**Kick-off memo: plastic granulator**

Recycling plants that collect film, woven bags and bottles need a floor-standing granulator that cuts this scrap to flake for washing. We plan 25 machines a year.

**Output.** 500 kg/h of mixed scrap, with flake no larger than 30 mm.

**Site.** Indoors, in plastic dust. Supply is 400 V, 50 Hz, three-phase, from a 125 A outlet. The machine is bolted to the floor within 1.6 m by 2.2 m, chamber shut. A 2.5 t fork truck moves it, so it may weigh 2300 kg at most without hopper. The truck's tines are up to 200 mm wide and 70 mm thick.

**What it mates with.** Customers already own both of these:
- Hopper: 116 kg, throat 360 mm by 700 mm. Its flange takes eight M12 bolts in two rows 440 mm apart, at 110 and 330 mm to each side of the middle. The flange may sit at most 2.0 m above the floor.
- Blower trough below the outlet: its flange lies 885 mm above the floor and takes eight M10 bolts in two rows 660 mm apart, at the same 110 and 330 mm.

**Cleaning and knife care.** One person opens the chamber without a crane and with the hopper still on. It must open at least 500 mm high at the front, need no more than 150 N by hand, and stay put wherever the person stops. Knives are reground on site. Each must allow at least 10 mm of regrinding and still be set close enough to cut thin film.

**Safety.** Openings in guards follow ISO 13857. Nobody may reach the rotor until it has stopped.

Processes and suppliers are open. Please come back with a layout, the reasons for it, and a plain verdict on each target above.

---

**What the brief asks of the cut**

1. **Power.** I allow 0.09 kWh per kilogram, so 500 kg/h needs 45 kW. A four-pole motor gives 45 000 W / (2π × 24.5 rev/s) = 292 N m. It draws about 83 A, which suits the 125 A outlet, and a star-delta starter limits the starting current.

2. **Speed.** Driven directly, a 400 mm rotor would have a tip speed of 31 m/s. Pulleys of 250 and 630 mm bring it to 583 rpm, 12 m/s and 737 N m. At the 200 mm radius that is 3.7 kN at full motor power, which I apply to one knife. The turning mass can give higher peaks in a cut; these are to be tested.

**Where the motor goes**

3. **Low and behind the chamber.** In line with the rotor, the 775 mm motor and the 844 mm chamber already make 1619 mm, over the 1.6 m limit. Along the 2.2 m side, the rotor with its bearings (1132 mm), the motor and its 140 mm shaft take 2047 mm, which leaves too little for a 45 kW reduction gear. Behind, the motor fits on the skid, and five SPB belts carry 9 kW each. The motor slides 57 mm forward and 100 mm back, so the shafts come 40 mm closer for fitting belts and go 72 mm apart as these stretch.

4. **Skid and stand.** The trough flange fixes the outlet height, so the chamber stands on four channel legs with the rotor axis at 1440 mm. Fork pockets of 240 x 90 x 6 box leave 228 x 78 mm for the tines. Slotted shims between chamber and legs take up weld errors.

**A rotor that swallows bottles**

5. **Open rotor.** A solid drum leaves only shallow pockets, over which bottles bounce. Carriers on a 160 mm core leave 120 mm from core to knife tip. Each half of the rotor's length carries two knives of 356 mm, so the halves together cover the 700 mm throat.

6. **Staggered halves.** The two halves are turned 90 degrees apart, so they cut in turn, four times a revolution. In line, all four knives would cut at once. A 2 degree skew spreads each cut along the knife.

7. **Built-up shaft.** The S355 core tube takes two C45 stubs, shrunk in and welded. The 80 mm pulley seat has a keyway 9 mm deep. Counted as 71 mm solid, it sees 16 × 737 N m / (π × 71³) = 10 MPa in torsion; the belts' pull adds some bending.

8. **Bearings outside.** Spherical roller bearings in split blocks stand on welded shelves outside the walls, away from the scrap. End discs run sunk in wear rings with 1.5 mm at the rim, to keep film off the shaft.

**Knives that can be reground and reset**

9. **Slots and screws.** All eight knives are O1 tool steel, 20 mm thick, hardened to about 58 HRC. Their slots allow 2 mm back and 12 mm forward. Two screws set each knife, which also takes up the rotor's weld errors.

10. **Gap.** The bed edges lie at 200.3 mm radius. The skewed rotor edge runs at 200 mm in its middle and 200.1 mm at its ends, so the gap is 0.2 to 0.3 mm.

11. **Where the force goes.** At the front bed the rotor knife comes down and presses the bed knife onto its seat. At the rear it comes up and lifts the bed knife. About a new knife's heel, the bolts there hold 3.7 × 110 / 43 = 9.5 kN, or 1.9 kN for each of five M16. With 12 mm ground off it is 3.7 × 98 / 31 = 11.7 kN, or 2.3 kN each. Should the skewed cut load only one, an M16 of class 10.9 has a proof load of 130 kN. A clamp bar spreads their grip over the slots.

12. **Screen.** Holes of 25 mm in 6.35 mm plate size the flake. The screen clears the knives by 6 mm. It lies in a hinged cradle that a self-locking worm gear lowers, so nobody holds it overhead.

**Opening 400 kg by hand**

13. **Hinged lid with a screw jack.** A lift-off lid needs a crane. A gas spring must suit one load, but here the hopper may be on or off. The lid is an estimated 291 kg, about 430 mm from the hinge, and the jack acts 231 mm from it: 2.85 × 430 / 231 = 5.3 kN. The hopper's 525 N m adds 2.3 kN.

14. **Thread.** Tr 24 x 5 has a lead angle of 4.2 degrees, against a friction angle of 8.8 degrees at a coefficient of 0.15, so it locks itself, as it still does at 0.1 with 5.9 degrees. The torque is 7.6 kN × 10.75 mm × tan 13° = 19 N m, or 103 N at the handwheel's 184 mm grip radius. A sliding bolt under the raised lid is a second support.

15. **Closing.** Three M24 swing bolts pull the lid onto the lower housing. At 100 N m each gives about 100 / (0.2 × 0.024) = 21 kN.

**Keeping hands out**

16. **Belt guard.** Its mesh eyes are 7.5 mm wide and 64 mm from the nearest turning part; ISO 13857 asks 20 mm. Unbolted, the guard still hangs on two pins.

17. **Locks.** Guard-locking switches for lid and trough hold until a standstill monitor releases them. The lid's, 740 mm from the hinge, holds 2500 N. With the hopper off, the jack overloads it at (2.85 × 430 + 2.5 × 740) / 231 = 13.3 kN, which takes 33 N m, or 180 N at the handwheel.

**Making 25 a year**

No die or mould pays at this number.

- Frame, housing and lid: S235 plate and sections, cut or sawn, folded where needed, welded and painted. Fits are machined after welding.
- Knife seats on the beds and the bearing shelves: ground after welding.
- Rotor: pieces turned and cut, welded, then stress-relieved under protective gas, which spares the finished seats and threads. The journals are ground after that. Last, with its knives on, the rotor is balanced to G6.3 by drilling the inner faces of the end discs.
- Knives: sawn, slotted, bevelled, hardened, ground.
- Screen: perforated flat, flanged, rolled, then drilled.
- Motor pulley: turned from cast-iron bar and broached.
- Bought: motor, large pulley, belts, bearing units, worm gear, handwheel, starter, switches, fasteners.

**Order of assembly**

1. Weld and paint skid, legs and beams.
2. Weld the lower housing; fit back bars, wear rings, cradle with screen, and skirt. Bolt it between the legs over shims.
3. Lower in the rotor with its bearings; align, bolt and dowel the blocks.
4. Fit the bed knives and set the gap.
5. Pin on the lid, then fit swing bolts, jack, cradle gear and sliding bolts.
6. Mount the motor, guard back, pulleys and belts.
7. Hang and bolt the guard, then wire up.

**Verdict on each target**

Four changes asked for below, the handwheel's slipping hub, the hopper's switch, the outlet's plates and longer motor slots, aren't in the model that follows yet, and all hold up its release.

- 500 kg/h: to be tested.
- Flake to 30 mm: the holes are 25 mm, but long strips can slip through endwise; to be tested.
- Supply: met, 83 A.
- Plastic dust: not shown; the bearings are sealed, but motor, starter and switches still need an IP class.
- Floor space: met, 1.38 x 2.00 m with the motor fully back.
- Mass: estimated at 2040 kg; to be weighed. Its centre lies over 600 mm from the truck's mast, and 2.5 t is usually rated at 500 mm: the buyer must give the truck's capacity there.
- Fork tines: met, 228 x 78 mm.
- Hopper and trough flanges: met; their rows lie 440 and 660 mm apart, at 1815 and 885 mm.
- Opening height: met; 45 degrees lift the front edge, 855 mm from the hinge, by 605 mm.
- Hand force: 103 N at the jack with the lid just leaving its seat, the worst point; friction to be tested. Tightening the clamp nuts to 100 N m takes 143 N on a 0.7 m spanner, but undoing their wedge-locking washers can take more: the machine needs a 1 m spanner, and the loosening torque is to be measured.
- Stays put: met by the thread angle.
- Regrinding: met, 12 mm on every knife.
- Thin film: the gap is set to 0.2 to 0.3 mm; the cut is to be tested.
- Guard openings: met at the mesh, and by estimate at the belt guard's top, where a lap of 40 mm less the 30 mm that a 200 N pull draws it out leaves 10 mm; the whole guard is to be tried with a test finger. Missed at the outlet: below the steel collars, only rubber skirts close the last 40 mm between housing and beams, under 300 mm from the knives, where ISO 13857 asks 850 mm; fixed steel plates must close it. Open at the hopper's mouth: the knives turn 175 mm below the flange, so the buyer must give the hopper's height and mouth, and a short one needs a baffle.
- No reach to a turning rotor: missed at the lid, as about 180 N on the jack's handwheel could overload the 2500 N lock with the hopper off; met at the trough once the outlet has its plates and the switch's tongue, which comes in the box, is fixed to the customer's trough with one-way screws, as the machine doesn't start without the tongue but would with it pushed in loose; missed at the hopper flange, which has no switch. The handwheel needs a slipping hub that the jack's pull no longer runs through and so can't clamp, set just above the 19 N m that lifting takes and tried against the lock with the hopper on and off. The hopper flange needs a guard-locking switch of its own, with a tongue on the customer's hopper. Still to be worked out are the hub's clutch and a path for the pull past it, and the switch's place on the swinging lid, a cable that follows the lid and the tongue's fixing to the hopper.

**Weak spots I accept or still owe**

- The screen is reached only from below, with the trough off.
- O1 knives need regrinding more often than D2 would.
- The guard is bolted only along its lower edge. I estimate that its top gives up to 30 mm under 200 N; to be tested. Round the top and down the rear, the rim therefore laps the guard's back by 40 mm; a lap of 10 mm, which does lower down, would be drawn clear there and open a gap towards the belts.
- Belt travel falls short of ISO 155, which asks 66 and 85 mm: the motor's slots, and the table with them, must allow 97 mm forward and 118 mm back.
- The rotor's knife seats and pulley seat are finished before welding and stress relief. Setting screws correct the knives; the pulley's run-out is to be measured.

design.py (build123d, millimetres) builds the pieces and their assembly, and ends with product, the parts list, where each made piece names the folder of its shop programs. Its other words: bodies: what moves as one, the first standing still; joins: how the copies of a body hold; joints: a tree, each at 0 in the pose drawn; stops: copies that meet at the end of a range; loops: pins that close a linkage; couples: gears, screws, belts and cables; cables: drawn only; order: each copy with the way it comes from, and how far; show: about six seconds of the product at work; in_place: wound, tied or threaded where it sits; yearly: how many are made in a year; spec: the ratings, loads, sizes and flows of such a product; lead: screwed in along its way; tolerances: datums, sizes and fits that matter, by piece. Part 1 of 3:

FILE: design.py
"""Rotary-knife plastic granulator, 45 kW, as it leaves the works. It may run only once a hopper and an outlet trough are bolted on; it does not start until the tongue that belongs on the trough is locked."""
import math

from build123d import *


# Stock plate
T2, T3, T5, T6, T8, T10, T13, T16, T19, T25, T32, T38 = 1.52, 2.66, 4.76, 6.35, 7.94, 9.53, 12.7, 15.88, 19.05, 25.4, 31.75, 38.1

# Skid
BASE_X, BASE_L, BASE_H, BASE_FLANGE, BASE_BEND = 480, 1910, 160, 64, 10  # half width, length, rail section, inside radius
RAIL_L, RAIL_SECTION = BASE_L - 2 * T8, [(-BASE_FLANGE, 0), (0, 0), (0, BASE_H), (-BASE_FLANGE, BASE_H)]
POCKET, POCKET_L, POCKET_Y = (240, 90, 6), 980, (415, 1190)  # box section: width, height, wall
NOTCH_W, DECK_END = POCKET[0] + 2, 1070
FOOT, FOOT_L, FOOT_HOLE, FOOT_HOLE_AT = (100, 100, 8), 130, 18, 55
FOOT_Y = (165, BASE_L - 165)  # the rear and the left feet

# Stand. Round the chamber, u runs outward from the rotor's axis and v upward from it.
ROTOR_Y, ROTOR_Z, OUTER = 450, 1440, 422
SHIM, SHIM_W, SHIM_TAB, FRAME_HOLE = T3, 44, 80, 20  # slotted shims, chosen to suit, and wide holes take up the stand's weld tolerance
INNER, STAND_X = OUTER - T38, OUTER + SHIM
LEG, LEG_U, LEG_TOP = (140, 58, 8), 380, 1100
BEAM, BEAM_U, BEAM_TOP = (40, 130, 4), 370, 1005
SIDE_BEAM_L, POST_H, POST_BEVEL = 2 * BEAM_U - BEAM[0], 160, 60
POST_BOLT, LEG_BOLT = (340, -240), (LEG_U, -380)  # u, v
CABLE_HOLE, SIGHT_HOLE, CLIP_SCREWS = (44, 595), (30, 915), [(-15, 345), (45, 345)]  # diameter or offset, height
SIGHT_WEB, SIGHT_FLANGE = -25, 33
FLANGE_X, TROUGH_BAR, TROUGH_BAR_UP = (-330, -110, 110, 330), (760, 40, 12), 10  # tapped holes for the hopper, M12, and for the trough, M10

# Lower housing
HALF, SPLIT, WALL_FOOT, OUTLET = 405, 50, 340, -350
SHAFT_GAP, TONGUE = 62, (85, 95)  # the cheek's tongue closes the wall's slot round the shaft
KNIFE_T, BED_T, BED_U, BAR_T, BAR_H = 20, 50.5, 207, 25, 110  # knives, and beds ground from 51
SEAT, BAR_U = -KNIFE_T / 2, HALF - BAR_T
BED_LOW = SEAT - BED_T
BAR_V, BAR_X = 32, (-205, -70, 70, 205)
BAR_SCREWS = [(x, -BAR_V) for x in BAR_X] + [(s * (OUTER - T38 / 2), v) for s in (-1, 1) for v in (-BAR_V, BAR_V)]
PANEL_U = 305
SWING_X, SWING, SWING_L, SWING_PIN, LUG_GAP, LUG_R, LUG_LOW = (-305, 0, 305), (435, -70), 220, 22, 26, 27, -200
NUT_AF, NUT_HEX, NUT_BOSS, NUT_BOSS_D = 50, 20, 16, 44
HINGE, HINGE_PIN, EAR_R, HINGE_LUG = (450, SPLIT), 25, 40, (320, -110, 100)  # lug: front edge, foot and top
PLAY, END_PLAY, PIN_HEAD = 0.2, 1, 6  # of the pins
PIN_FLANGE, KEEPER = 64, 23  # a screw through its flange keeps each hinge pin
STRIP_H, STRIP_X, STRIP_V = 45, (-275, 0, 275), OUTLET + 28
SKIRT_T, SKIRT_X, SKIRT_V, SKIRT_DROP, SKIRT_L = 5, (-336, -112, 112, 336), OUTLET - 25, 105, 760
SIDE_SKIRT_L, SIDE_SKIRT_Y, SIDE_SKIRT_DROP = 580, (-200, 0, 200), 83

# Bed knives, two end to end on each bed
CUT_R, GAP = 200, 0.3
EDGE_U = math.sqrt((CUT_R + GAP) ** 2 - SEAT ** 2)
BED_KNIFE_L, BED_KNIFE_W, BED_KNIFE_X, BED_EDGE, BED_BOLT_U, CLAMP_W = 362, 110, 182, 60, 267, 65
KNIFE_BOLTS, KNIFE_SLOT, SLOT_BACK = [70 * k for k in range(-2, 3)], (30, 18), 5  # every knife can be set 2 back and 12 forward
BED_BOLT_X = [s * BED_KNIFE_X + x for s in (-1, 1) for x in KNIFE_BOLTS]
ADJUST_X, ADJUST_V = (-256, -126, 126, 256), 0
LOCK_U, LOCK_TAP = BAR_U + 9, SPLIT - ADJUST_V - 6  # a brass-tipped screw locks each adjusting screw from above

# Open rotor with two skewed knives on each half; the halves are staggered, so that they cut in turn
ROTOR_KNIFE_L, ROTOR_KNIFE_W, ROTOR_KNIFE_X, ROTOR_EDGE, ROTOR_BOLT_S, LEAN, SKEW, STAGGER = 356, 100, 180, 40, 60, 50, 2, 90
SEAT_FRONT, SEAT_BACK, SEAT_T, SHOULDER, SHOULDER_S = 20, 125, 35, 20, ROTOR_KNIFE_W + 2
SETTING_X, SETTING_L = (-155, 155), 50  # two screws through the shoulder set each knife to the bed knives, which takes up the weldment's errors
CARRIER_PITCH, CARRIER_R, WELD_GAP, SLIP = 120, 125, 0.3, 0.4  # SLIP: of a cut bore on the turned shaft
CORE_D, CORE_BORE, SOCKET_D, CORE_X = 160, 105, 110, 320
DISC_D, DISC_X, DISC_HOLES = 360, 381, 4
INDEX_R, INDEX_ANGLE, INDEX_HOLE, BARRING_HOLE = 160, 25, (17, 12), (12.5, 30)  # blind holes for the rotor bolt, and in the rim for a tommy bar
WEAR_BORE, WEAR_SPLIT, WEAR_U, WEAR_TOP, WEAR_TAP = DISC_D / 2 + 1.5, 20, 216, 250, 18  # the discs run sunk in wear rings and plates
RING_U = 213  # the wear rings' ears stay clear of the rear chute wall's swing
SPIGOT_D, SPIGOT_L, COLLAR_D, HUB_BORE = SOCKET_D + 0.05, 65, 120, 80  # the stubs are shrunk in, then welded
JOURNAL_D, ABUTMENT_D = 90.02, 100  # 90 m5 for bearing 23218, ground on the welded and stress-relieved rotor; 100 for the seals of a size 218 block
BEARING_X, BEARING_L, BEARING_H, BEARING_BOLT, BEARING_FOOT = 496, 140, 100, 145, 35  # split plummer block, size 218
BEARING_W, SEAL_D, DOWEL, DOWEL_HOLE, DOWEL_AT = 52.4, 120, 12, 11.97, (158, 35)  # each block is aligned, then reamed with its shelf for two dowels
DOWEL_SEAT = 12.02  # the holes in the block's iron foot are then opened to 12 F7, so that it lifts off the dowels
SHELF_W, SHELF_L, SHELF_T, SHELF_RIB_Y, SHELF_RIB_H = 135, 360, 25, 90, 120
SHELF_LOW = -BEARING_H - SHELF_T
KEY, KEY_DEEP, KEY_X, BUSH = (80, 22, 14), 9, 614, (127, 114.5, 89)  # DIN 6885 A; taper bush 3535: both ends and length
END_D, END_TAP, STUB_FILLET = 110, 38, 2  # the end screws are tightened to 120 N m; their washers bear on hub, bush or ring, not on the shaft

# Screen and cradle
SCREEN_R, SCREEN_ARC, SCREEN_BEND, SCREEN_U, SCREEN_L = 206, 66, 10, 258, 752
SIEVE_D, SIEVE_PITCH, SIEVE_ROW, SIEVE_ROWS, SIEVE_COUNT = 25, 36, 8.5, 7, 20  # rows are SIEVE_ROW degrees apart
CRADLE_BAR, CRADLE_U, CRADLE_R, CRADLE_PIVOT, CRADLE_EAR = (50, 20), 237, 255, (262, -115), 26
CRADLE_TOP = BED_LOW - T6 - CRADLE_BAR[1]
SCREEN_GAP = 1  # the rear flange and its bar lie so much lower, so that the cradle doesn't pinch the screen beside its pivot
CRADLE_BOLT_X, CRADLE_OPEN = (-228, 228), 59.1
SCREEN_PIN_X, SCREEN_PIN, SCREEN_PIN_UP, SCREEN_PLAY = (-300, 300), (DOWEL, 24), 6, 2  # the screen lies loose, hung on two pins in the rear bar
SQUARE, SQUARE_L = 19, 30  # ISO 5211 drive square: a self-locking worm gear outside the idle wall lowers the cradle and holds it at any angle
GEAR, GEAR_RATIO, WORM, GEAR_TAP = (104, 70), 60, (280, 55, 45), 22  # housing: width, depth; the wheel's place behind, above and outside the pivot
GEAR_SCREWS = [(u, v) for u in (-36, 36) for v in (-36, 36)]
RING_R = SCREEN_R - 2.5  # the screen's ends lap the wear rings, and swing clear of them
RING_SCREWS, PLATE_SCREWS = [[tuple(Vector(r, 0).rotate(Axis.Z, a))[:2] for a in angles] for r, angles in (((WEAR_BORE + RING_R) / 2, (-15, -90, -165)), (215, (30, 90, 150)))]

# Upper housing
LID_X, LID_TOP, LID_U, LID_KNEE = OUTER - 1, 375, 250, 105
LID_L = 2 * (LID_X - T38)
GRIP = T25 + OUTER - LID_X + T38  # of a hinge pin
HINGE_SHIM = (HINGE_PIN, 35, OUTER - LID_X - PLAY)  # DIN 988, chosen to centre the lid between the walls; lugs and cheeks are reamed together with the lid clamped shut
CRADLE_RIB_X = (130, OUTER - GRIP)
TOP_BAR = (60, 32)
CHUTE_U, CHUTE_LOW, CHUTE_KNEE, CHUTE_FLARE, CHUTE_BEND = 230, 14, 255, 10, 21  # the chute's inside
CHUTE_TOP = LID_TOP - TOP_BAR[1]
CHUTE = [(CHUTE_U - T13 + (CHUTE_TOP - CHUTE_KNEE) * math.tan(math.radians(CHUTE_FLARE)), CHUTE_TOP), (CHUTE_U - T13, CHUTE_KNEE), (CHUTE_U - T13, CHUTE_LOW)]
LID_FLOOR = SPLIT + T16
RIB_X, RIB = (-205, -90, 90, 205), [(CHUTE_U, LID_FLOOR), (392, LID_FLOOR), (335, 187), (CHUTE_U, 248)]
FORK_W, FORK_ROOT, FORK_TIP, TAB_TIP = 75, 360, 470, 458

# Screw jack that opens the upper housing
JACK_X, JACK_TOP, JACK_FOOT, JACK_GAP, JACK_EAR, LID_OPEN = -260, (670, 200), (700, -170), 52, 45, 45
BARREL_D, BARREL_FLATS, BARREL_FACE = 50, 34, 48
JACK_D, JACK_PITCH, JACK_ROOT, NUT_BORE, NUT_ROOT, JACK_TIP, JACK_FLANK = 24, 5, 18.5, 19, 24.5, 1.8, 15  # Tr 24 x 5, ISO 2904; greased, it locks itself
JACK_SHUT = math.dist(JACK_TOP, JACK_FOOT)
JACK_OPEN = math.dist(tuple(Vector(JACK_TOP[0] - HINGE[0], JACK_TOP[1] - HINGE[1]).rotate(Axis.Z, -LID_OPEN) + Vector(HINGE))[:2], JACK_FOOT)
JACK_LOW, JACK_HIGH, JACK_THREAD = -128, 400, 255  # along the screw from the trunnion
SHANK_D, WHEEL_BORE, THRUST, THRUST_L = 25, 22, (47, 15), 31  # thrust ball bearing 51205: outside and height; its sleeve's length
SLEEVE_D, SLEEVE_WALL, SLEEVE_MOUTH, SLEEVE_LOW, CROSS_PIN, CROSS_PIN_AT = 40, 7, 26, BARREL_FLATS / 2 + END_PLAY, 8, (-82, 45)
SLEEVE_L, WHEEL_TOP = JACK_OPEN - BARREL_FLATS / 2 - SLEEVE_LOW, -BARREL_FLATS / 2 - THRUST[1] - THRUST_L
WHEEL_D, WHEEL_HUB, WHEEL_H, WHEEL_RIM = 400, (65, 38), 63, 32  # DIN 950

# Two captive bolts on the idle side slide across the cheek's place: one into the rotor's disc, one under the raised lid. With either home, the lid can't shut
SLIDE_D, SLIDE_TRAVEL, SLIDE_NOSE, SLIDE_KNOB, SLIDE_FLAT = 25, 52, (16, 11), (40, 25), 8.4  # nose and knob: diameter, length; the flat's height over the axis
GUIDE, GUIDE_NOSE, GUIDE_SCREWS, GUIDE_TAP, GUIDE_STOP = (148, 50, 40), 28, (60, 100), 23, 28  # a screw at GUIDE_STOP runs in the bolt's flat
INDEX, GUIDE_LEAN = Vector(INDEX_R, 0).rotate(Axis.Z, INDEX_ANGLE), 45
PROP = Vector(HINGE) + Vector(-140, -SLIDE_D / 2 - 1.5).rotate(Axis.Z, -LID_OPEN)
PROP_SCREWS = [(PROP.X, PROP.Y - s) for s in GUIDE_SCREWS]

# Drive: five belts SPB 4250 on ISO 4183 grooves, 1470 rpm down to 583 rpm
BIG_D, SMALL_D, BELT_C, BELTS, GROOVE_PITCH, GROOVE_EDGE = 630, 250, 1421, 5, 19, 12.5
GROOVE_W, GROOVE_UP, GROOVE_DOWN, GROOVE_ANGLE, BELT_H = 14, 3.5, 14, 38, 13
PULLEY_W, PULLEY_END, MOTOR_HUB_D = (BELTS - 1) * GROOVE_PITCH + 2 * GROOVE_EDGE, 660, 110
MOTOR_H, MOTOR_A, MOTOR_B, MOTOR_C, MOTOR_D, MOTOR_E, MOTOR_KEY = 225, 356, 311, 149, 60, 140, 18  # IEC frame 225M
MOTOR_X, MOTOR_L, MOTOR_R, MOTOR_COWL, MOTOR_FOOT, MOTOR_TOE = PULLEY_END - MOTOR_E - 1, 775, 220, 230, 28, 40
MOTOR_HUB, LEAD_IN, MOTOR_KEYWAY = PULLEY_W - PULLEY_END + MOTOR_X, 2, MOTOR_D / 2 + 4.4  # DIN 6885
KEYWAY_W = MOTOR_KEY + 0.1  # broached to 18 D10 (18.05 to 18.12), the sliding fit of DIN 6885 on the motor's h9 key
CROSS, CROSS_Y, BEARER, BEARER_X, BEARER_Y = (70, 70, 4), 1785, (50, 100, 4), (-20, 285), (1190, 1820)
CROSS_L, BEARER_L = 2 * (BASE_X - T8), BEARER_Y[1] - BEARER_Y[0]
TABLE_X, TABLE_Y, TABLE_TOP, TABLE_SLOT = (-110, 410), (1150, 1790), POCKET[1] + BEARER[1] + T16, 18
FITTING, TAKE_UP = 57, 100  # the motor slides forward and back: the shafts come 40 nearer to fit the belts, and go 70 apart as these stretch
TRAVEL, TRAVEL_MID = FITTING + TAKE_UP, (TAKE_UP - FITTING) / 2
MOTOR_Z = TABLE_TOP + MOTOR_H
MOTOR_Y = ROTOR_Y + math.sqrt(BELT_C ** 2 - (ROTOR_Z - MOTOR_Z) ** 2)
MOTOR_HOLES = [(MOTOR_X - MOTOR_C - b, MOTOR_Y + s * MOTOR_A / 2) for s in (-1, 1) for b in (0, MOTOR_B)]
PUSH, PUSH_H, PUSH_LUG, PUSH_L = [(90, -1), (340, -1), (90, 1)], 16, (60, 42), 200  # x, front or rear; the rear screw keeps the motor square against the belts

# Belt guard, as y and z
GUARD_IN, GUARD_OUT, GUARD_BEND, GUARD_LOW, GUARD_TOP = 485, 765, 3, 140, 1815
GUARD = [(600, GUARD_TOP), (285, GUARD_TOP), (65, 1585), (65, 1270), (1300, GUARD_LOW), (BASE_L, GUARD_LOW), (BASE_L, 630)]
RIM_W, SEAMS = GUARD_OUT - T3 - GUARD_IN, [(ROTOR_Y, GUARD_TOP), (1600, GUARD_LOW)]
RIM_LAP, LAP_LOW = 30, (400, 1300)  # above these heights, at the rear and at the front, the rim reaches so much further in, so that a hard pull can't draw it clear of the guard's back
FRONT_RIM, REAR_RIM = [SEAMS[0], *GUARD[1:5], SEAMS[1]], [SEAMS[1], *GUARD[5:], GUARD[0], SEAMS[0]]
SLOPE = math.degrees(math.atan2(GUARD[4][1] - GUARD[3][1], GUARD[4][0] - GUARD[3][0]))
CHEVRON, CHEVRON_STEP, CHEVRON_L = (1000, 1109), (263, -239), (215, 575, 575, 575)
WINDOWS = [[(352, 1695), (567, 1695), (820, 1465), (820, 1300), (515, 1580), (391, 1580), (369, 1556), (292, 1631)],
           [(259, 1598), (338, 1521), (320, 1502), (320, 1381), (620, 1109), (430, 1109), (200, 1318), (200, 1536)],
           *[[(CHEVRON[0] + k * CHEVRON_STEP[0] + y, CHEVRON[1] + k * CHEVRON_STEP[1] + z)
              for y, z in [(0, 0), (0, 181), (-125, 295), (-125, 118), (-long - 128, 118), (-long, 0)]] for k, long in enumerate(CHEVRON_L)]]
MESH_INSET, MESH_PITCH, MESH_EYE = 90, (36, 8), (27, 7.5, 9)
VENT, VENT_AT = (165, 24), (75, 665)  # down the lower slope, x
GRILLE_LAP, GRILLE_SLOT, GRILLE_PITCH = 10, 8, 11  # keeps fingers out of that slot
BLOCK_BACK, BLOCK_TIP, BLOCK_TAP, GUARD_LUG = 30, 50, 18, (50, 16, 110)  # lug: width, and length to each side of its hole
BLOCK_DOWN = (BASE_H - GUARD[3][1] - T3 * math.cos(math.radians(SLOPE))) / math.sin(math.radians(SLOPE)) - BLOCK_TIP
BLOCKS = [(505, STAND_X), (1055, STAND_X + LEG[2]), (BLOCK_DOWN, STAND_X)]  # down the lower slope, x
GUARD_PIN, GUARD_SLEEVE, SLEEVE_X, PIN_DOWN, PIN_Y = (25, 220), (35, 3.5, 190), 502, 190, 1550  # the guard slides on two pins, which carry it when it is unbolted
HANDLE, HANDLE_X, HANDLE_DOWN = (12, 140, 55, 18), 690, (160, 570, 1400)  # rod, span, height, bend; down the upper slope: the middle one takes a sling

# The guard's slotted back, on standoffs
STANDOFF, STANDOFF_L, STANDOFF_TAP = 25, 73, 18
BACK_X, BACK_GAP, NOSE_D, BEAM_Z = OUTER + STANDOFF_L, 3, 190, BEAM_TOP - BEAM[1] / 2
BACK_SCREWS = [*[(ROTOR_Y + u, ROTOR_Z + SHELF_LOW - STANDOFF / 2) for u in (-120, 120)], (ROTOR_Y + LEG_U + (LEG[0] + STANDOFF) / 2, 590), *[(y, BASE_H + STANDOFF / 2) for y in (1500, 1700)]]
HATCH_U, HATCH_SCREWS = 215, [(ROTOR_Y + u, ROTOR_Z + v) for u in (-200, 200) for v in (-80, 25)]  # a cover lifts out over the plummer block's bolts and cap, with pulley and belts in place
COVER = (270, 330, 120, 155)  # the nose cover's reach to front, rear and top, and its lower edge
BACK_SLOT, BACK_PITCH, BACK_FIRST, BACK_COUNT = (100, 8), (115, 16), (1155, 620), (6, 36)
BACK_ROWS = [(BACK_FIRST[0] + k * BACK_PITCH[1] / math.tan(math.radians(SLOPE)), BACK_FIRST[1] + k * BACK_PITCH[1]) for k in range(BACK_COUNT[1])]

# Starter on the far side, with guard locks for lid and trough that hold until the rotor stands
STARTER, STARTER_AT, STARTER_SCREWS = (300, 360, 150), (595, 980), [(y, z) for y in (-120, 120) for z in (-192, 192)]
SWITCH, SWITCH_SCREWS, SWITCH_SLOT, ACTUATOR = (170, 40, 42), (-39, 39), (40, 24, 7), (25, 22, 60)  # actuator: width, depth, reach of its tongue
LID_SWITCH, TROUGH_SWITCH, ACTUATOR_V = (290, -40), (190, -490), 75  # u, v
PAD_L, EARTH_Y, CABLE_D, CABLE_CLIP_X, CABLE_CLIP_UP = 100, 380, 30, (-300, 50), 25

PITCH = {6: 1, 8: 1.25, 10: 1.5, 12: 1.75, 16: 2, 20: 2.5, 24: 3}
CLEAR = {6: 6.6, 8: 9, 10: 11, 12: 13.5, 16: 17.5, 20: 22}
HEXAGON = {10: (16, 6.4, 8.4), 12: (18, 7.5, 10.8), 16: (24, 10, 14.8), 20: (30, 12.5, 18)}  # across flats, head, nut
WASHER = {8: (8.4, 24, 2), 16: (17, 30, 3), 24: (25.3, 48.5, 3.4)}
SPRING_WASHER = {10: (10.5, 23, 2.5), 16: (17, 39, 4), 20: (21, 45, 5)}
CLIP = {22: (21, 1.3, 1.2, 4.2), 25: (23.9, 1.3, 1.2, 4.4), 50: (47, 2.15, 2, 6.9)}  # DIN 471: groove diameter and width, thickness, lug
SINK, BAR_TAP, BED_TAP = 2.24, 25, 32  # countersink over d; thread depths
UP, DOWN = (Align.CENTER, Align.CENTER, Align.MIN), (Align.CENTER, Align.CENTER, Align.MAX)


def plate(thick, outline, holes=(), ears=()):
    """A flat piece: a polygon with round ears, less its holes; both as (x, y, diameter)."""
    with BuildPart() as piece:
        with BuildSketch():
            Polygon(*outline, align=None)
            for rounds, mode in ((ears, Mode.ADD), (holes, Mode.SUBTRACT)):
                for x, y, d in rounds:
                    with Locations((x, y)):
                        Circle(d / 2, mode=mode)
        extrude(amount=thick)
    return piece.part


def oblong(x0, x1, y0, y1):
    return [(x0, y0), (x1, y0), (x1, y1), (x0, y1)]


def folded(thick, radius, outside, length):
    """A strip folded to the left along its outside line."""
    with BuildPart() as piece:
        with BuildSketch():
            with BuildLine():
                FilletPolyline(*outside, radius=radius + thick)
                offset(amount=thick, side=Side.LEFT)
            make_face()
        extrude(amount=length)
    return piece.part


def box_section(section, length):
    w, h, wall = section
    with BuildPart() as piece:
        with BuildSketch():
            RectangleRounded(w, h, 2 * wall)
            RectangleRounded(w - 2 * wall, h - 2 * wall, wall, mode=Mode.SUBTRACT)
        extrude(amount=length / 2, both=True)
    return piece.part


def turned(*outline):
    """A round piece from its half section, as (radius, z) or (radius, z, fillet)."""
    with BuildPart() as piece:
        with BuildSketch(Plane.XZ) as half:
            Polygon(*[point[:2] for point in outline], align=None)
            for r, z, radius in [point for point in outline if len(point) == 3]:
                fillet(half.vertices().sort_by_distance((r, z))[0], radius)
        revolve(axis=Axis.Z)
    return piece.part

def tube(d, wall, length):
    with BuildPart() as piece:
        Cylinder(d / 2, length, align=UP)
        Hole(d / 2 - wall)
    return piece.part


def blind_thread(d, deep):
    Cylinder(d / 2, deep, align=DOWN, mode=Mode.SUBTRACT)
    Cylinder((d - PITCH[d]) / 2, deep + 3 * PITCH[d], align=DOWN, mode=Mode.SUBTRACT)


def countersunk(d, deep):
    CounterSinkHole(CLEAR[d] / 2, SINK * d / 2, deep, counter_sink_angle=90)


# ---- Skid and stand

def rail_notches(hand):
    return [RAIL_L / 2 + hand * (BASE_L / 2 - y) for y in POCKET_Y]


def make_side_rail(hand):
    with BuildPart() as rail:
        add(folded(T8, BASE_BEND, RAIL_SECTION, RAIL_L))
        with Locations([(0, 0, z) for z in rail_notches(hand)]):
            Box(3 * BASE_FLANGE, 2 * POCKET[1], NOTCH_W, mode=Mode.SUBTRACT)
    return rail.part


def make_end_plate():
    with BuildPart() as end:
        with BuildSketch():
            RectangleRounded(2 * BASE_X, BASE_H, BASE_BEND + T8)
        extrude(amount=T8)
    return end.part


def make_fork_pocket():
    return box_section(POCKET, POCKET_L)

def make_deck():
    return plate(T5, oblong(BASE_FLANGE - BASE_X, BASE_X - BASE_FLANGE, T8, DECK_END))


def make_foot():
    w, h, wall = FOOT
    with BuildPart() as foot:
        with BuildSketch():
            Polygon((0, 0), (w, 0), (w, wall), (wall, wall), (wall, h), (0, h), align=None)
        extrude(amount=FOOT_L / 2, both=True)
        with Locations(Location((FOOT_HOLE_AT, wall, 0), (-90, 0, 0))):
            Hole(FOOT_HOLE / 2, wall)
    return foot.part


def make_foot_gusset():
    w, h, wall = FOOT
    return plate(T8, [(0, 0), (w, 0), (w, wall), (wall, h), (0, h)])


def leg_holes(hand):
    """Diameter, offset and height of the holes in a leg's web: rear 0, front left -1, front right 1."""
    extra = {0: [], -1: [(CABLE_HOLE[0], 0, CABLE_HOLE[1]), *[(8, x, z) for x, z in CLIP_SCREWS]], 1: [(SIGHT_HOLE[0], SIGHT_WEB, SIGHT_HOLE[1])]}
    return [(d, x, z - BASE_H) for d, x, z in [(FRAME_HOLE, 0, ROTOR_Z + LEG_BOLT[1]), *extra[hand]]]


def make_leg(hand=0):
    w, h, wall = LEG
    with BuildPart() as leg:
        with BuildSketch():
            Rectangle(w, h, align=(Align.CENTER, Align.MIN))
            with Locations((0, wall)):
                Rectangle(w - 2 * wall, h, align=(Align.CENTER, Align.MIN), mode=Mode.SUBTRACT)
        extrude(amount=LEG_TOP - BASE_H)
        for d, x, z in leg_holes(hand):
            with Locations(Location((x, 0, z), (90, 0, 0))):
                Hole(d / 2, wall)
        if hand == 1:
            with Locations(Location((-w / 2, SIGHT_FLANGE, SIGHT_HOLE[1] - BASE_H), (0, -90, 0))):
                Hole(SIGHT_HOLE[0] / 2, wall)
    return leg.part


def make_leg_post():
    u0, u1, v0 = LEG_U - LEG[0] / 2, LEG_U + LEG[0] / 2, LEG_TOP - ROTOR_Z
    return plate(T32, [(u0, v0), (u1, v0), (u1, v0 + POST_H - POST_BEVEL), (u1 - POST_BEVEL, v0 + POST_H), (u0, v0 + POST_H)], [(*POST_BOLT, FRAME_HOLE)])


def make_shim():
    with BuildPart() as shim:
        with BuildSketch():
            Polygon(*oblong(-SHIM_TAB, SHIM_W / 2, -SHIM_W / 2, SHIM_W / 2), align=None)
            with Locations((SHIM_W / 2, 0)):
                SlotCenterToCenter(SHIM_W, CLEAR[16], mode=Mode.SUBTRACT)
        extrude(amount=SHIM)
    return shim.part


def make_trough_bar():
    long, wide, thick = TROUGH_BAR
    return plate(thick, oblong(-long / 2, long / 2, -wide / 2, wide / 2), [(x, 0, 10) for x in FLANGE_X])


def make_front_beam():
    return box_section(BEAM, 2 * STAND_X)


def make_side_beam():
    return box_section(BEAM, SIDE_BEAM_L)


def make_cross_beam():
    return box_section(CROSS, CROSS_L)


def make_bearer():
    return box_section(BEARER, BEARER_L)


def make_motor_table():
    with BuildPart() as table:
        with BuildSketch():
            Polygon(*oblong(*TABLE_X, *TABLE_Y), align=None)
            with Locations([(x, y + TRAVEL_MID) for x, y in MOTOR_HOLES]):
                SlotCenterToCenter(TRAVEL, TABLE_SLOT, rotation=90, mode=Mode.SUBTRACT)
        extrude(amount=T16)
    return table.part


def make_push_lug():
    return plate(T19, oblong(-PUSH_LUG[0] / 2, PUSH_LUG[0] / 2, 0, PUSH_LUG[1]), [(0, PUSH_H, 16)])


def make_guard_block():
    rise = -math.tan(math.radians(SLOPE))
    with BuildPart() as block:
        add(plate(T38, [(-BLOCK_BACK, 0), (-BLOCK_BACK, -rise * (BLOCK_BACK + BLOCK_TIP)), (BLOCK_TIP - 10, -rise * 10), (BLOCK_TIP - 10, 0)]))
        with Locations(Location((0, 0, T38 / 2), (-90, 0, 0))):
            blind_thread(10, BLOCK_TAP)
    return block.part


def make_starter_plate():
    w, h = STARTER[0] / 2, STARTER[1] / 2 + 25
    return plate(T10, oblong(-w, w, -h, h), [(y, z, 8) for y, z in STARTER_SCREWS])


def make_standoff():
    with BuildPart() as standoff:
        Box(STANDOFF, STANDOFF, STANDOFF_L, align=DOWN)
        blind_thread(8, STANDOFF_TAP)
    return standoff.part


# ---- Lower housing

def wall_threads(idle):
    """The blind threads of a wall, as place, way in, size and depth. The idle wall's outer face lies on z = 0, the other's inner face."""
    threads = [((s * BAR_U, v, T38 / 2), (-s, 0, 0), 12, BAR_TAP) for s in (-1, 1) for v in (-BAR_V, BAR_V)]
    threads += [((u, v, T38 * idle), (0, 0, -1 if idle else 1), 8, WEAR_TAP) for u, v in RING_SCREWS]
    if idle:
        threads += [((CRADLE_PIVOT[0] + u, CRADLE_PIVOT[1] + v, 0), (0, 0, 1), 10, GEAR_TAP) for u, v in GEAR_SCREWS]
        threads += [((-p.X, p.Y, 0), (0, 0, 1), 12, GUIDE_TAP) for p in [INDEX + Vector(s, 0).rotate(Axis.Z, -GUIDE_LEAN) for s in GUIDE_SCREWS]]
    return threads


def wall_holes(idle):
    """The threads that go through: four for the stand, and the pivot pin's keeper."""
    return [(s * u, v, 16) for s in (-1, 1) for u, v in (POST_BOLT, LEG_BOLT)] + [(CRADLE_PIVOT[0] - KEEPER, CRADLE_PIVOT[1], 8)] * (not idle)


def make_side_wall(idle):
    low, notch = BEAM_TOP - ROTOR_Z, BED_LOW - 2  # the back bar clears the round corner that the torch leaves
    half = [(WALL_FOOT, OUTLET), (WALL_FOOT, low), (HALF, low), (HALF, notch), (BAR_U, notch), (BAR_U, SPLIT), (TONGUE[1], SPLIT), (TONGUE[0], 0)]
    with BuildPart() as wall:
        add(plate(T38, half + [(-u, v) for u, v in half[::-1]], [(0, 0, 2 * SHAFT_GAP), (*CRADLE_PIVOT, HINGE_PIN), *wall_holes(idle)]))
        for at, way, d, deep in wall_threads(idle):
            with Locations(Plane(at, z_dir=-Vector(way))):
                blind_thread(d, deep)
    return wall.part


def make_wear_ring():
    with BuildPart() as ring:
        with BuildSketch():
            Circle(RING_R)
            Polygon(*oblong(-RING_U, RING_U, 0, WEAR_SPLIT), align=None)
            Polygon(*oblong(-WEAR_U, WEAR_U, WEAR_SPLIT, WEAR_TOP), align=None, mode=Mode.SUBTRACT)
            Polygon(*oblong(-WEAR_BORE, WEAR_BORE, 0, WEAR_SPLIT), align=None, mode=Mode.SUBTRACT)
            Circle(WEAR_BORE, mode=Mode.SUBTRACT)
        extrude(amount=T19)
        with Locations([(u, v, T19) for u, v in RING_SCREWS]):
            countersunk(8, T19)
    return ring.part


def make_bed(front):
    with BuildPart() as bed:
        with Locations((0, BED_U, SEAT)):
            Box(2 * INNER, BAR_U - BED_U, BED_T, align=(Align.CENTER, Align.MIN, Align.MAX))
        with Locations([(x, BED_BOLT_U, SEAT) for x in BED_BOLT_X]):
            blind_thread(16, BED_TAP)
        with Locations([Location((x, BAR_U, -BAR_V), (-90, 0, 0)) for x in BAR_X]):
            blind_thread(12, BAR_TAP)
        if front:
            with Locations([Location((x, CRADLE_U, BED_LOW), (180, 0, 0)) for x in CRADLE_BOLT_X]):
                blind_thread(16, BED_TAP)
    return bed.part


def make_back_bar():
    with BuildPart() as bar:
        add(plate(BAR_T, oblong(-OUTER, OUTER, SPLIT - BAR_H, SPLIT), [(x, ADJUST_V, 16) for x in ADJUST_X]))
        with Locations([(x, v, BAR_T) for x, v in BAR_SCREWS]):
            countersunk(12, BAR_T)
        with Locations([Location((x, SPLIT, LOCK_U - BAR_U), (-90, 0, 0)) for x in ADJUST_X]):
            Hole(8 / 2, LOCK_TAP)
    return bar.part


def make_panel():
    return plate(T13, oblong(-INNER, INNER, OUTLET, BED_LOW), [(x, STRIP_V, CLEAR[8]) for x in STRIP_X])


def make_swing_lug():
    outline = [(PANEL_U, BED_LOW), (PANEL_U, LUG_LOW), (PANEL_U + 15, LUG_LOW), (SWING[0] + 15, SWING[1] - 15), (SWING[0], BED_LOW)]
    return plate(T10, outline, [(*SWING, SWING_PIN)], [(*SWING, 2 * LUG_R)])


def make_hinge_lug():
    front, foot, top = HINGE_LUG
    outline = [(front, foot), (HALF, foot), (HINGE[0] + 30, SPLIT - 20), (HINGE[0], SPLIT + 30), (front + GUIDE[1], top), (front, top)]
    return plate(T25, outline, [(*HINGE, HINGE_PIN), (HINGE[0] - KEEPER, HINGE[1], 8), *[(u, v, 12) for u, v in PROP_SCREWS]], [(*HINGE, 2 * EAR_R)])


SHELF_HOLES = [(BEARING_X - OUTER + x, s * u, d) for u, x, d in ((BEARING_BOLT, 0, 20), (*DOWEL_AT, DOWEL_HOLE)) for s in (-1, 1)]


def make_shelf(thick=SHELF_T):
    return plate(thick, oblong(0, SHELF_W, -SHELF_L / 2, SHELF_L / 2), SHELF_HOLES)


def make_shelf_rib():
    return plate(T16, [(0, 0), (0, -SHELF_RIB_H), (15, -SHELF_RIB_H), (SHELF_W - 10, -15), (SHELF_W - 10, 0)])


def make_jack_bracket():
    u, v = JACK_FOOT
    outline = [(PANEL_U, BED_LOW), (PANEL_U, -260), (HINGE[0], v - JACK_EAR + 5), (u, v - JACK_EAR + 5), (u, v + JACK_EAR - 5), (HALF, BED_LOW)]
    return plate(T16, outline, [(u, v, BARREL_D)], [(u, v, 2 * JACK_EAR)])


def make_collar():
    holes = [(x, STRIP_V, 8) for x in STRIP_X] + [(x, SKIRT_V, 8) for x in SKIRT_X]
    return plate(T10, oblong(-SKIRT_L / 2, SKIRT_L / 2, OUTLET - STRIP_H, OUTLET + STRIP_H), holes)


def make_side_collar():
    return plate(T10, oblong(-SIDE_SKIRT_L / 2, SIDE_SKIRT_L / 2, OUTLET - STRIP_H, OUTLET), [(y, SKIRT_V, 8) for y in SIDE_SKIRT_Y])


def make_strip():
    return plate(T3, oblong(-SKIRT_L / 2, SKIRT_L / 2, OUTLET, OUTLET + STRIP_H), [(x, STRIP_V, CLEAR[8]) for x in STRIP_X])


def make_skirt(length=SKIRT_L, drop=SKIRT_DROP, screws=SKIRT_X):
    return plate(SKIRT_T, oblong(-length / 2, length / 2, OUTLET - drop, OUTLET - 1), [(x, SKIRT_V, CLEAR[8]) for x in screws])


def make_side_skirt():
    return make_skirt(SIDE_SKIRT_L, SIDE_SKIRT_DROP, SIDE_SKIRT_Y)


def make_switch_pad():
    return plate(T10, oblong(-PAD_L / 2, PAD_L / 2, -SWITCH[1] / 2, SWITCH[1] / 2), [(x, 0, 6) for x in SWITCH_SCREWS])


def clip_groove(d, z):
    """Points of a half section, going up through the groove for a DIN 471 circlip."""
    r, (groove, wide) = (d - PLAY) / 2, CLIP[d][:2]
    return [(r, z), (groove / 2, z), (groove / 2, z + wide), (r, z + wide)]


def pin_outline(d, grip, head):
    """A headed pin that its circlip keeps in."""
    r, end = (d - PLAY) / 2, grip + 7
    return [(0, -PIN_HEAD), (head - 1, -PIN_HEAD), (head, 1 - PIN_HEAD), (head, 0), (r, 0), *clip_groove(d, grip + END_PLAY), (r, end - 1), (r - 1, end), (0, end)]


SWING_PIN_SHAPE, HINGE_PIN_SHAPE = pin_outline(SWING_PIN, LUG_GAP + 2 * T10, 16), pin_outline(HINGE_PIN, GRIP, PIN_FLANGE / 2)


def make_swing_pin():
    return turned(*SWING_PIN_SHAPE)


def make_hinge_pin():
    with BuildPart() as pin:
        add(turned(*HINGE_PIN_SHAPE))
        with Locations((0, -KEEPER, 0)):
            Hole(CLEAR[8] / 2, PIN_HEAD)
    return pin.part


def make_clamp_nut():
    with BuildPart() as nut:
        with BuildSketch(Plane.XY.offset(NUT_BOSS)):
            RegularPolygon(NUT_AF / 2, 6, major_radius=False)
        extrude(amount=NUT_HEX)
        Cylinder(NUT_BOSS_D / 2, NUT_BOSS, align=UP)
        Hole(24 / 2)
    return nut.part


def make_bolt_guide():
    long, wide, thick = GUIDE
    with BuildPart() as guide:
        add(plate(thick, oblong(-GUIDE_NOSE, long - GUIDE_NOSE, -wide / 2, wide / 2), [(0, 0, SLIDE_D), *[(s, 0, CLEAR[12]) for s in GUIDE_SCREWS]]))
        with Locations(Location((0, wide / 2, GUIDE_STOP), (-90, 0, 0))):
            Hole(8 / 2, wide / 2)
    return guide.part


SLIDE_OUT = GUIDE[2] + SLIDE_TRAVEL  # from the guide's foot to the drawn bolt's knob
SLIDE_FLAT_Z = (GUIDE[2] - GUIDE_STOP - 5, SLIDE_OUT - GUIDE_STOP + 4)


def slide_outline():
    (knob, high), (nose, long), r, tip = SLIDE_KNOB, SLIDE_NOSE, (SLIDE_D - PLAY) / 2, SLIDE_OUT - END_PLAY
    return [(0, -high), (knob / 2 - 2, -high), (knob / 2, 2 - high), (knob / 2, 0), (r, 0), (r, tip - long), (nose / 2, tip - long), (nose / 2, tip - 1), (nose / 2 - 1, tip), (0, tip)]


def make_sliding_bolt():
    with BuildPart() as bolt:
        add(turned(*slide_outline()))
        with Locations((0, SLIDE_FLAT, SLIDE_FLAT_Z[0])):
            Box(SLIDE_D, SLIDE_D, SLIDE_FLAT_Z[1] - SLIDE_FLAT_Z[0], align=(Align.CENTER, Align.MIN, Align.MIN), mode=Mode.SUBTRACT)
    return bolt.part


# ---- Knives and rotor

def knife(length, width, edge, bolts):
    """The cutting edge lies along x, the long face on z = 0, and the bolts so far behind the edge."""
    with BuildPart() as blade:
        with BuildSketch(Plane.YZ):
            Polygon((0, 0), (width, 0), (width, KNIFE_T), (KNIFE_T / math.tan(math.radians(edge)), KNIFE_T), align=None)
        extrude(amount=length / 2, both=True)
        with BuildSketch():
            with Locations([(x, bolts + SLOT_BACK) for x in KNIFE_BOLTS]):
                SlotOverall(*KNIFE_SLOT, rotation=90)
        extrude(amount=KNIFE_T, mode=Mode.SUBTRACT)
    return blade.part


def make_bed_knife():
    return knife(BED_KNIFE_L, BED_KNIFE_W, BED_EDGE, BED_BOLT_U - CUT_R)


def make_clamp_bar():
    return plate(KNIFE_T, oblong(-BED_KNIFE_L / 2, BED_KNIFE_L / 2, -CLAMP_W / 2, CLAMP_W / 2), [(x, 0, CLEAR[16]) for x in KNIFE_BOLTS])


def make_rotor_knife():
    return knife(ROTOR_KNIFE_L, ROTOR_KNIFE_W, ROTOR_EDGE, ROTOR_BOLT_S)


def make_knife_seat():
    with BuildPart() as seat:
        with BuildSketch(Plane.YZ):
            Polygon((SEAT_FRONT, 0), (SEAT_FRONT, -SEAT_T), (SEAT_BACK, -SEAT_T), (SEAT_BACK, SHOULDER), (SHOULDER_S, SHOULDER), (SHOULDER_S, 0), align=None)
        extrude(amount=ROTOR_KNIFE_L / 2, both=True)
        with Locations([(x, ROTOR_BOLT_S, 0) for x in KNIFE_BOLTS]):
            Hole(16 / 2, SEAT_T)
        with Locations([Location((x, SEAT_BACK, KNIFE_T / 2), (-90, 0, 0)) for x in SETTING_X]):
            Hole(10 / 2, SEAT_BACK - SHOULDER_S)
    return seat.part


def make_carrier(place):
    """Inner -1, middle 0, outer 1: the notches follow the skew of the knives."""
    edge = Location((-place * CARRIER_PITCH * math.tan(math.radians(SKEW)), CUT_R), -LEAN)
    floor, back = -SEAT_T - WELD_GAP, SEAT_BACK + WELD_GAP
    with BuildPart() as carrier:
        with BuildSketch():
            Circle(CARRIER_R)
            with Locations([Rot(0, 0, turn) * edge for turn in (0, 180)]):
                Polygon((SEAT_FRONT + 5, floor), (45, -100), (back + 80, -60), (back + 25, 10), (back, 10), (back, floor), align=None)
                Polygon(*oblong(0, back, floor, SHOULDER), align=None, mode=Mode.SUBTRACT)
            Circle((CORE_D + SLIP) / 2, mode=Mode.SUBTRACT)
        extrude(amount=T19)
    return carrier.part

def make_end_disc():
    with BuildPart() as disc:
        Cylinder(DISC_D / 2, T19, align=UP)
        Hole((COLLAR_D + SLIP) / 2)
        with Locations((0, 0, T19)), PolarLocations(INDEX_R, DISC_HOLES, INDEX_ANGLE):
            Hole(INDEX_HOLE[0] / 2, INDEX_HOLE[1])
        with PolarLocations(DISC_D / 2, DISC_HOLES, INDEX_ANGLE + 180 / DISC_HOLES), Locations(Location((0, 0, T19 / 2), (0, 90, 0))):
            Hole(BARRING_HOLE[0] / 2, BARRING_HOLE[1])
    return disc.part


def make_rotor_core():
    with BuildPart() as core:
        Cylinder(CORE_D / 2, 2 * CORE_X)
        Hole(CORE_BORE / 2)
        with Locations([Rot(turn, 0, 0) * Pos(0, 0, CORE_X) for turn in (0, 180)]):
            Hole(SOCKET_D / 2, SPIGOT_L + 2)
    return core.part

def stub_outline(drive):
    root, step, shoulder = CORE_X - SPIGOT_L, BEARING_X - BEARING_L / 2 - 1, BEARING_X - BEARING_W / 2
    end, tip = (PULLEY_END - BUSH[2] if drive else BEARING_X + BEARING_W / 2) - 2, PULLEY_END - 2
    steps = [(0, root), (SPIGOT_D / 2 - 2, root), (SPIGOT_D / 2, root + 2), (SPIGOT_D / 2, CORE_X), (COLLAR_D / 2, CORE_X), (COLLAR_D / 2, step),
             (ABUTMENT_D / 2, step, 1), (ABUTMENT_D / 2, shoulder), (JOURNAL_D / 2, shoulder, STUB_FILLET), (JOURNAL_D / 2, end - 2), (JOURNAL_D / 2 - 2, end)]
    return steps + ([(HUB_BORE / 2, end, 1.2), (HUB_BORE / 2, tip - 2), (HUB_BORE / 2 - 2, tip), (0, tip)] if drive else [(0, end)])


def make_stub(drive):
    with BuildPart() as stub:
        add(turned(*stub_outline(drive)))
        with Locations((0, 0, stub_outline(drive)[-1][1])):
            blind_thread(20, END_TAP)
        if drive:
            with BuildSketch(Plane.XZ.offset(KEY_DEEP - HUB_BORE / 2)):
                with Locations((0, KEY_X)):
                    SlotOverall(*KEY[:2], rotation=90)
            extrude(amount=-KEY[2], mode=Mode.SUBTRACT)
    return stub.part


BEARING_SLEEVE = (ABUTMENT_D, (ABUTMENT_D - JOURNAL_D - 0.08) / 2, PULLEY_END - BUSH[2] - BEARING_X - BEARING_W / 2)


def make_bearing_sleeve():
    """It runs in the outer seal, and holds the bearing against its shoulder."""
    return tube(*BEARING_SLEEVE)


def make_end_washer():
    with BuildPart() as washer:
        Cylinder(END_D / 2, T19, align=UP)
        Hole(CLEAR[20] / 2)
    return washer.part


def groove_half(r):
    """Half the width of a belt groove at r above its pitch line."""
    return GROOVE_W / 2 + r * math.tan(math.radians(GROOVE_ANGLE / 2))


GROOVES = [GROOVE_EDGE + k * GROOVE_PITCH for k in range(BELTS)]


def rim_outline(d):
    flanks = [(-1, GROOVE_UP), (-1, -GROOVE_DOWN), (1, -GROOVE_DOWN), (1, GROOVE_UP)]
    return [(d / 2 + GROOVE_UP, 0), *[(d / 2 + r, z + s * groove_half(r)) for z in GROOVES for s, r in flanks], (d / 2 + GROOVE_UP, PULLEY_W)]


def make_motor_pulley():
    """Bore 60 H7 and keyway 18 D10 for the shaft of IEC frame 225M."""
    with BuildPart() as pulley:
        add(turned((MOTOR_D / 2, MOTOR_HUB + LEAD_IN), (MOTOR_D / 2 + LEAD_IN, MOTOR_HUB), (MOTOR_HUB_D / 2, MOTOR_HUB), (MOTOR_HUB_D / 2, 0), *rim_outline(SMALL_D), (MOTOR_D / 2, PULLEY_W)))
        Box(MOTOR_KEYWAY, KEYWAY_W, 3 * PULLEY_W, align=(Align.MIN, Align.CENTER, Align.CENTER), mode=Mode.SUBTRACT)
    return pulley.part


# ---- Screen and cradle

SIEVE = [(row * SIEVE_ROW, (k - (SIEVE_COUNT - 1 - row % 2) / 2) * SIEVE_PITCH) for row in range(-SIEVE_ROWS, SIEVE_ROWS + 1) for k in range(SIEVE_COUNT - row % 2)]
SCREEN_END = Vector(0, -SCREEN_R).rotate(Axis.Z, SCREEN_ARC)
FRONT_KNEE, REAR_KNEE = [(SCREEN_END.X + (v - SCREEN_END.Y) / math.tan(math.radians(SCREEN_ARC)), v) for v in (BED_LOW, BED_LOW - SCREEN_GAP)]
SCREEN_HOLES = [(x, CRADLE_U, REAR_KNEE[1], SCREEN_PIN[0] + SCREEN_PLAY) for x in SCREEN_PIN_X] + [(x, -CRADLE_U, BED_LOW, CLEAR[16] + SCREEN_PLAY) for x in CRADLE_BOLT_X]


def make_screen():
    with BuildPart() as screen:
        with BuildSketch(Plane.YZ):
            with BuildLine():
                FilletPolyline((-SCREEN_U, BED_LOW), (-FRONT_KNEE[0], BED_LOW), (-SCREEN_END.X, SCREEN_END.Y), radius=SCREEN_BEND + T6)
                CenterArc((0, 0), SCREEN_R, 270 - SCREEN_ARC, 2 * SCREEN_ARC)
                FilletPolyline(SCREEN_END, REAR_KNEE, (SCREEN_U, REAR_KNEE[1]), radius=SCREEN_BEND + T6)
                offset(amount=T6, side=Side.RIGHT)
            make_face()
        extrude(amount=SCREEN_L / 2, both=True)
        with Locations([Rot(turn, 0, 0) * Pos(x, 0, -SCREEN_R) for turn, x in SIEVE]):
            Cylinder(SIEVE_D / 2, 3 * T6, mode=Mode.SUBTRACT)
        for x, u, v, d in SCREEN_HOLES:
            with Locations((x, u, v)):
                Hole(d / 2, T6)
    return screen.part


def make_cradle_bar():
    holes = [(x, 0, DOWEL_HOLE) for x in SCREEN_PIN_X] + [(x, 0, CLEAR[16]) for x in CRADLE_BOLT_X]
    return plate(CRADLE_BAR[1], oblong(-SCREEN_L / 2, SCREEN_L / 2, -CRADLE_BAR[0] / 2, CRADLE_BAR[0] / 2), holes)


def make_cradle_rib(driven):
    """The rib on the idle side has a square hole for the spindle."""
    u, v = CRADLE_PIVOT
    with BuildPart() as rib:
        with BuildSketch():
            Circle(CRADLE_R)
            Polygon(*oblong(-u, u, CRADLE_TOP, CRADLE_R), align=None, mode=Mode.SUBTRACT)
            Polygon((-u, CRADLE_TOP), (-u, v), (-190, -165), (190, -165), (u, v - 20), (u, CRADLE_TOP), align=None)
            Polygon(*oblong(0, u, CRADLE_TOP - SCREEN_GAP, CRADLE_TOP), align=None, mode=Mode.SUBTRACT)
            with Locations(CRADLE_PIVOT):
                Circle(CRADLE_EAR)
                if driven:
                    Rectangle(SQUARE, SQUARE, mode=Mode.SUBTRACT)
                else:
                    Circle(HINGE_PIN / 2, mode=Mode.SUBTRACT)
            Circle(SCREEN_R + T6, mode=Mode.SUBTRACT)
        extrude(amount=T19)
    return rib.part


SPINDLE_R, SPINDLE_END, SPINDLE_AF = (HINGE_PIN - PLAY) / 2, GRIP + END_PLAY, SQUARE - 0.1
SPINDLE = [(0, -SQUARE_L), (SPINDLE_R - 1, -SQUARE_L), (SPINDLE_R, 1 - SQUARE_L), (SPINDLE_R, SPINDLE_END - 1), (SPINDLE_R - 1, SPINDLE_END), (0, SPINDLE_END)]
SPINDLE_SQUARES = [(-SQUARE_L, 0), (GRIP - T19 - PLAY, SPINDLE_END)]


def make_cradle_spindle():
    with BuildPart() as spindle:
        add(turned(*SPINDLE))
        for low, high in SPINDLE_SQUARES:
            with BuildSketch(Plane.XY.offset(low)):
                Circle(HINGE_PIN)
                Rectangle(SPINDLE_AF, SPINDLE_AF, mode=Mode.SUBTRACT)
            extrude(amount=high - low, mode=Mode.SUBTRACT)
    return spindle.part


def make_cradle_spacer():
    return tube(45, 9.7, T6)


# ---- Upper housing and jack

def make_cheek():
    root, tip = TONGUE[1] - 2, TONGUE[0] - 2
    outline = [(-HALF, LID_KNEE), (-HALF, SPLIT), (-root, SPLIT), (-tip, 2), (tip, 2), (root, SPLIT), HINGE, (HINGE[0] + 20, SPLIT + 30), (HALF, LID_KNEE), (LID_U, LID_TOP), (-LID_U, LID_TOP)]
    return plate(T38, outline, [(0, 0, 2 * SHAFT_GAP), (*HINGE, HINGE_PIN), *[(u, v, 8) for u, v in PLATE_SCREWS]], [(*HINGE, 2 * EAR_R)])


def make_wear_plate():
    with BuildPart() as liner:
        with BuildSketch():
            Circle(WEAR_TOP)
            Polygon(*oblong(-WEAR_U, WEAR_U, WEAR_SPLIT + 1, 2 * WEAR_TOP), align=None, mode=Mode.INTERSECT)
            Circle(WEAR_BORE, mode=Mode.SUBTRACT)
        extrude(amount=T19)
        with Locations([(u, v, T19) for u, v in PLATE_SCREWS]):
            countersunk(8, T19)
    return liner.part


def make_lid_flange(front):
    with BuildPart() as flange:
        with BuildSketch():
            Polygon(*oblong(-LID_L / 2, LID_L / 2, CHUTE_U, HALF), align=None)
            if front:
                with Locations([(x, 0) for x in SWING_X]):
                    Polygon(*oblong(-FORK_W / 2, FORK_W / 2, HALF, TAB_TIP), align=None)
                with Locations([(x, SWING[0] + LUG_GAP) for x in SWING_X]):
                    SlotCenterToCenter(2 * LUG_GAP, LUG_GAP, rotation=90, mode=Mode.SUBTRACT)
        extrude(amount=T16)
    return flange.part


def make_fork():
    with BuildPart() as fork:
        with BuildSketch():
            Polygon(*oblong(-FORK_W / 2, FORK_W / 2, FORK_ROOT, FORK_TIP), align=None)
            with Locations((0, SWING[0] + LUG_GAP)):
                SlotCenterToCenter(2 * LUG_GAP, LUG_GAP, rotation=90, mode=Mode.SUBTRACT)
        extrude(amount=T19)
    return fork.part


def make_chute_wall():
    return folded(T13, CHUTE_BEND, CHUTE, LID_L)


def make_top_bar():
    return plate(TOP_BAR[1], oblong(-LID_L / 2, LID_L / 2, -TOP_BAR[0] / 2, TOP_BAR[0] / 2), [(x, 0, 12) for x in FLANGE_X])


def make_rib():
    return plate(T16, RIB)


def make_jack_arm():
    u, v = JACK_TOP
    outline = [(CHUTE_U, LID_FLOOR), (HALF, LID_FLOOR), (u + 15, v - JACK_EAR + 8), (u, v + JACK_EAR - 5), (CHUTE_U, v + JACK_EAR - 5)]
    return plate(T16, outline, [(u, v, BARREL_D)], [(u, v, 2 * JACK_EAR)])


BARREL_X = JACK_GAP / 2 + T16 + END_PLAY
BARREL = [*clip_groove(BARREL_D, BARREL_X), ((BARREL_D - PLAY) / 2, BARREL_X + 6), ((BARREL_D - PLAY) / 2 - 1, BARREL_X + 7), (0, BARREL_X + 7)]
BARREL = [(r, -z) for r, z in BARREL[::-1]] + BARREL


def barrel(bore):
    with BuildPart() as piece:
        add(turned(*BARREL))
        with Locations([(0, s * BARREL_FLATS, 0) for s in (-1, 1)]):
            Box(BARREL_D, BARREL_FLATS, BARREL_FACE, mode=Mode.SUBTRACT)
        Cylinder(bore / 2, BARREL_D, rotation=(90, 0, 0), mode=Mode.SUBTRACT)
    return piece.part


def make_trunnion():
    return barrel(SHANK_D)


def groove_turn(root, clear):
    """One turn of the trapezoidal thread's groove, from its root's diameter to one that is clear of the crest."""
    wide = JACK_TIP / 2 + abs(clear - root) / 2 * math.tan(math.radians(JACK_FLANK))
    with BuildPart() as turn:
        with BuildLine() as path:
            Helix(JACK_PITCH, JACK_PITCH, root / 2)
        with BuildSketch(Plane.XZ):
            Polygon((root / 2, -JACK_TIP / 2), (clear / 2, -wide), (clear / 2, wide), (root / 2, JACK_TIP / 2), align=None)
        sweep(path=path.wire(), is_frenet=True)
    return turn.part


NUT_START, SCREW_START = JACK_PITCH / 2, JACK_SHUT + 6 * JACK_PITCH  # where each groove passes the screw's +x; the grease hole opens into the nut's


def make_jack_nut():
    turn = groove_turn(NUT_ROOT, NUT_BORE - 1)
    with BuildPart() as nut:
        add(barrel(NUT_BORE))
        for k in range(-5, 4):
            add(Plane.YZ.location.inverse() * Pos(0, 0, NUT_START + k * JACK_PITCH) * turn, mode=Mode.SUBTRACT)
        with Locations(Location((0, 0, BARREL[0][1]), (180, 0, 0))):
            Hole(6 / 2, 8)  # for the grease nipple
            Hole(5 / 2, -BARREL[0][1])
    return nut.part


SHANK_R, SEAT_R, THREAD_END, WHEEL_LOW = SHANK_D / 2 - 0.03, WHEEL_BORE / 2 - 0.02, JACK_HIGH - JACK_THREAD, WHEEL_TOP - WHEEL_HUB[1]
RELIEFS = [(6.5, WHEEL_LOW - 3, WHEEL_LOW + 1), (9, THREAD_END - 10, THREAD_END)]  # radius, from, to
JACK_STEM = [(0, JACK_LOW), (6.5, JACK_LOW), (16 / 2, JACK_LOW + 1.5), (16 / 2, WHEEL_LOW + 1), (SEAT_R, WHEEL_LOW + 1), (SEAT_R, WHEEL_TOP), (SHANK_R, WHEEL_TOP)]
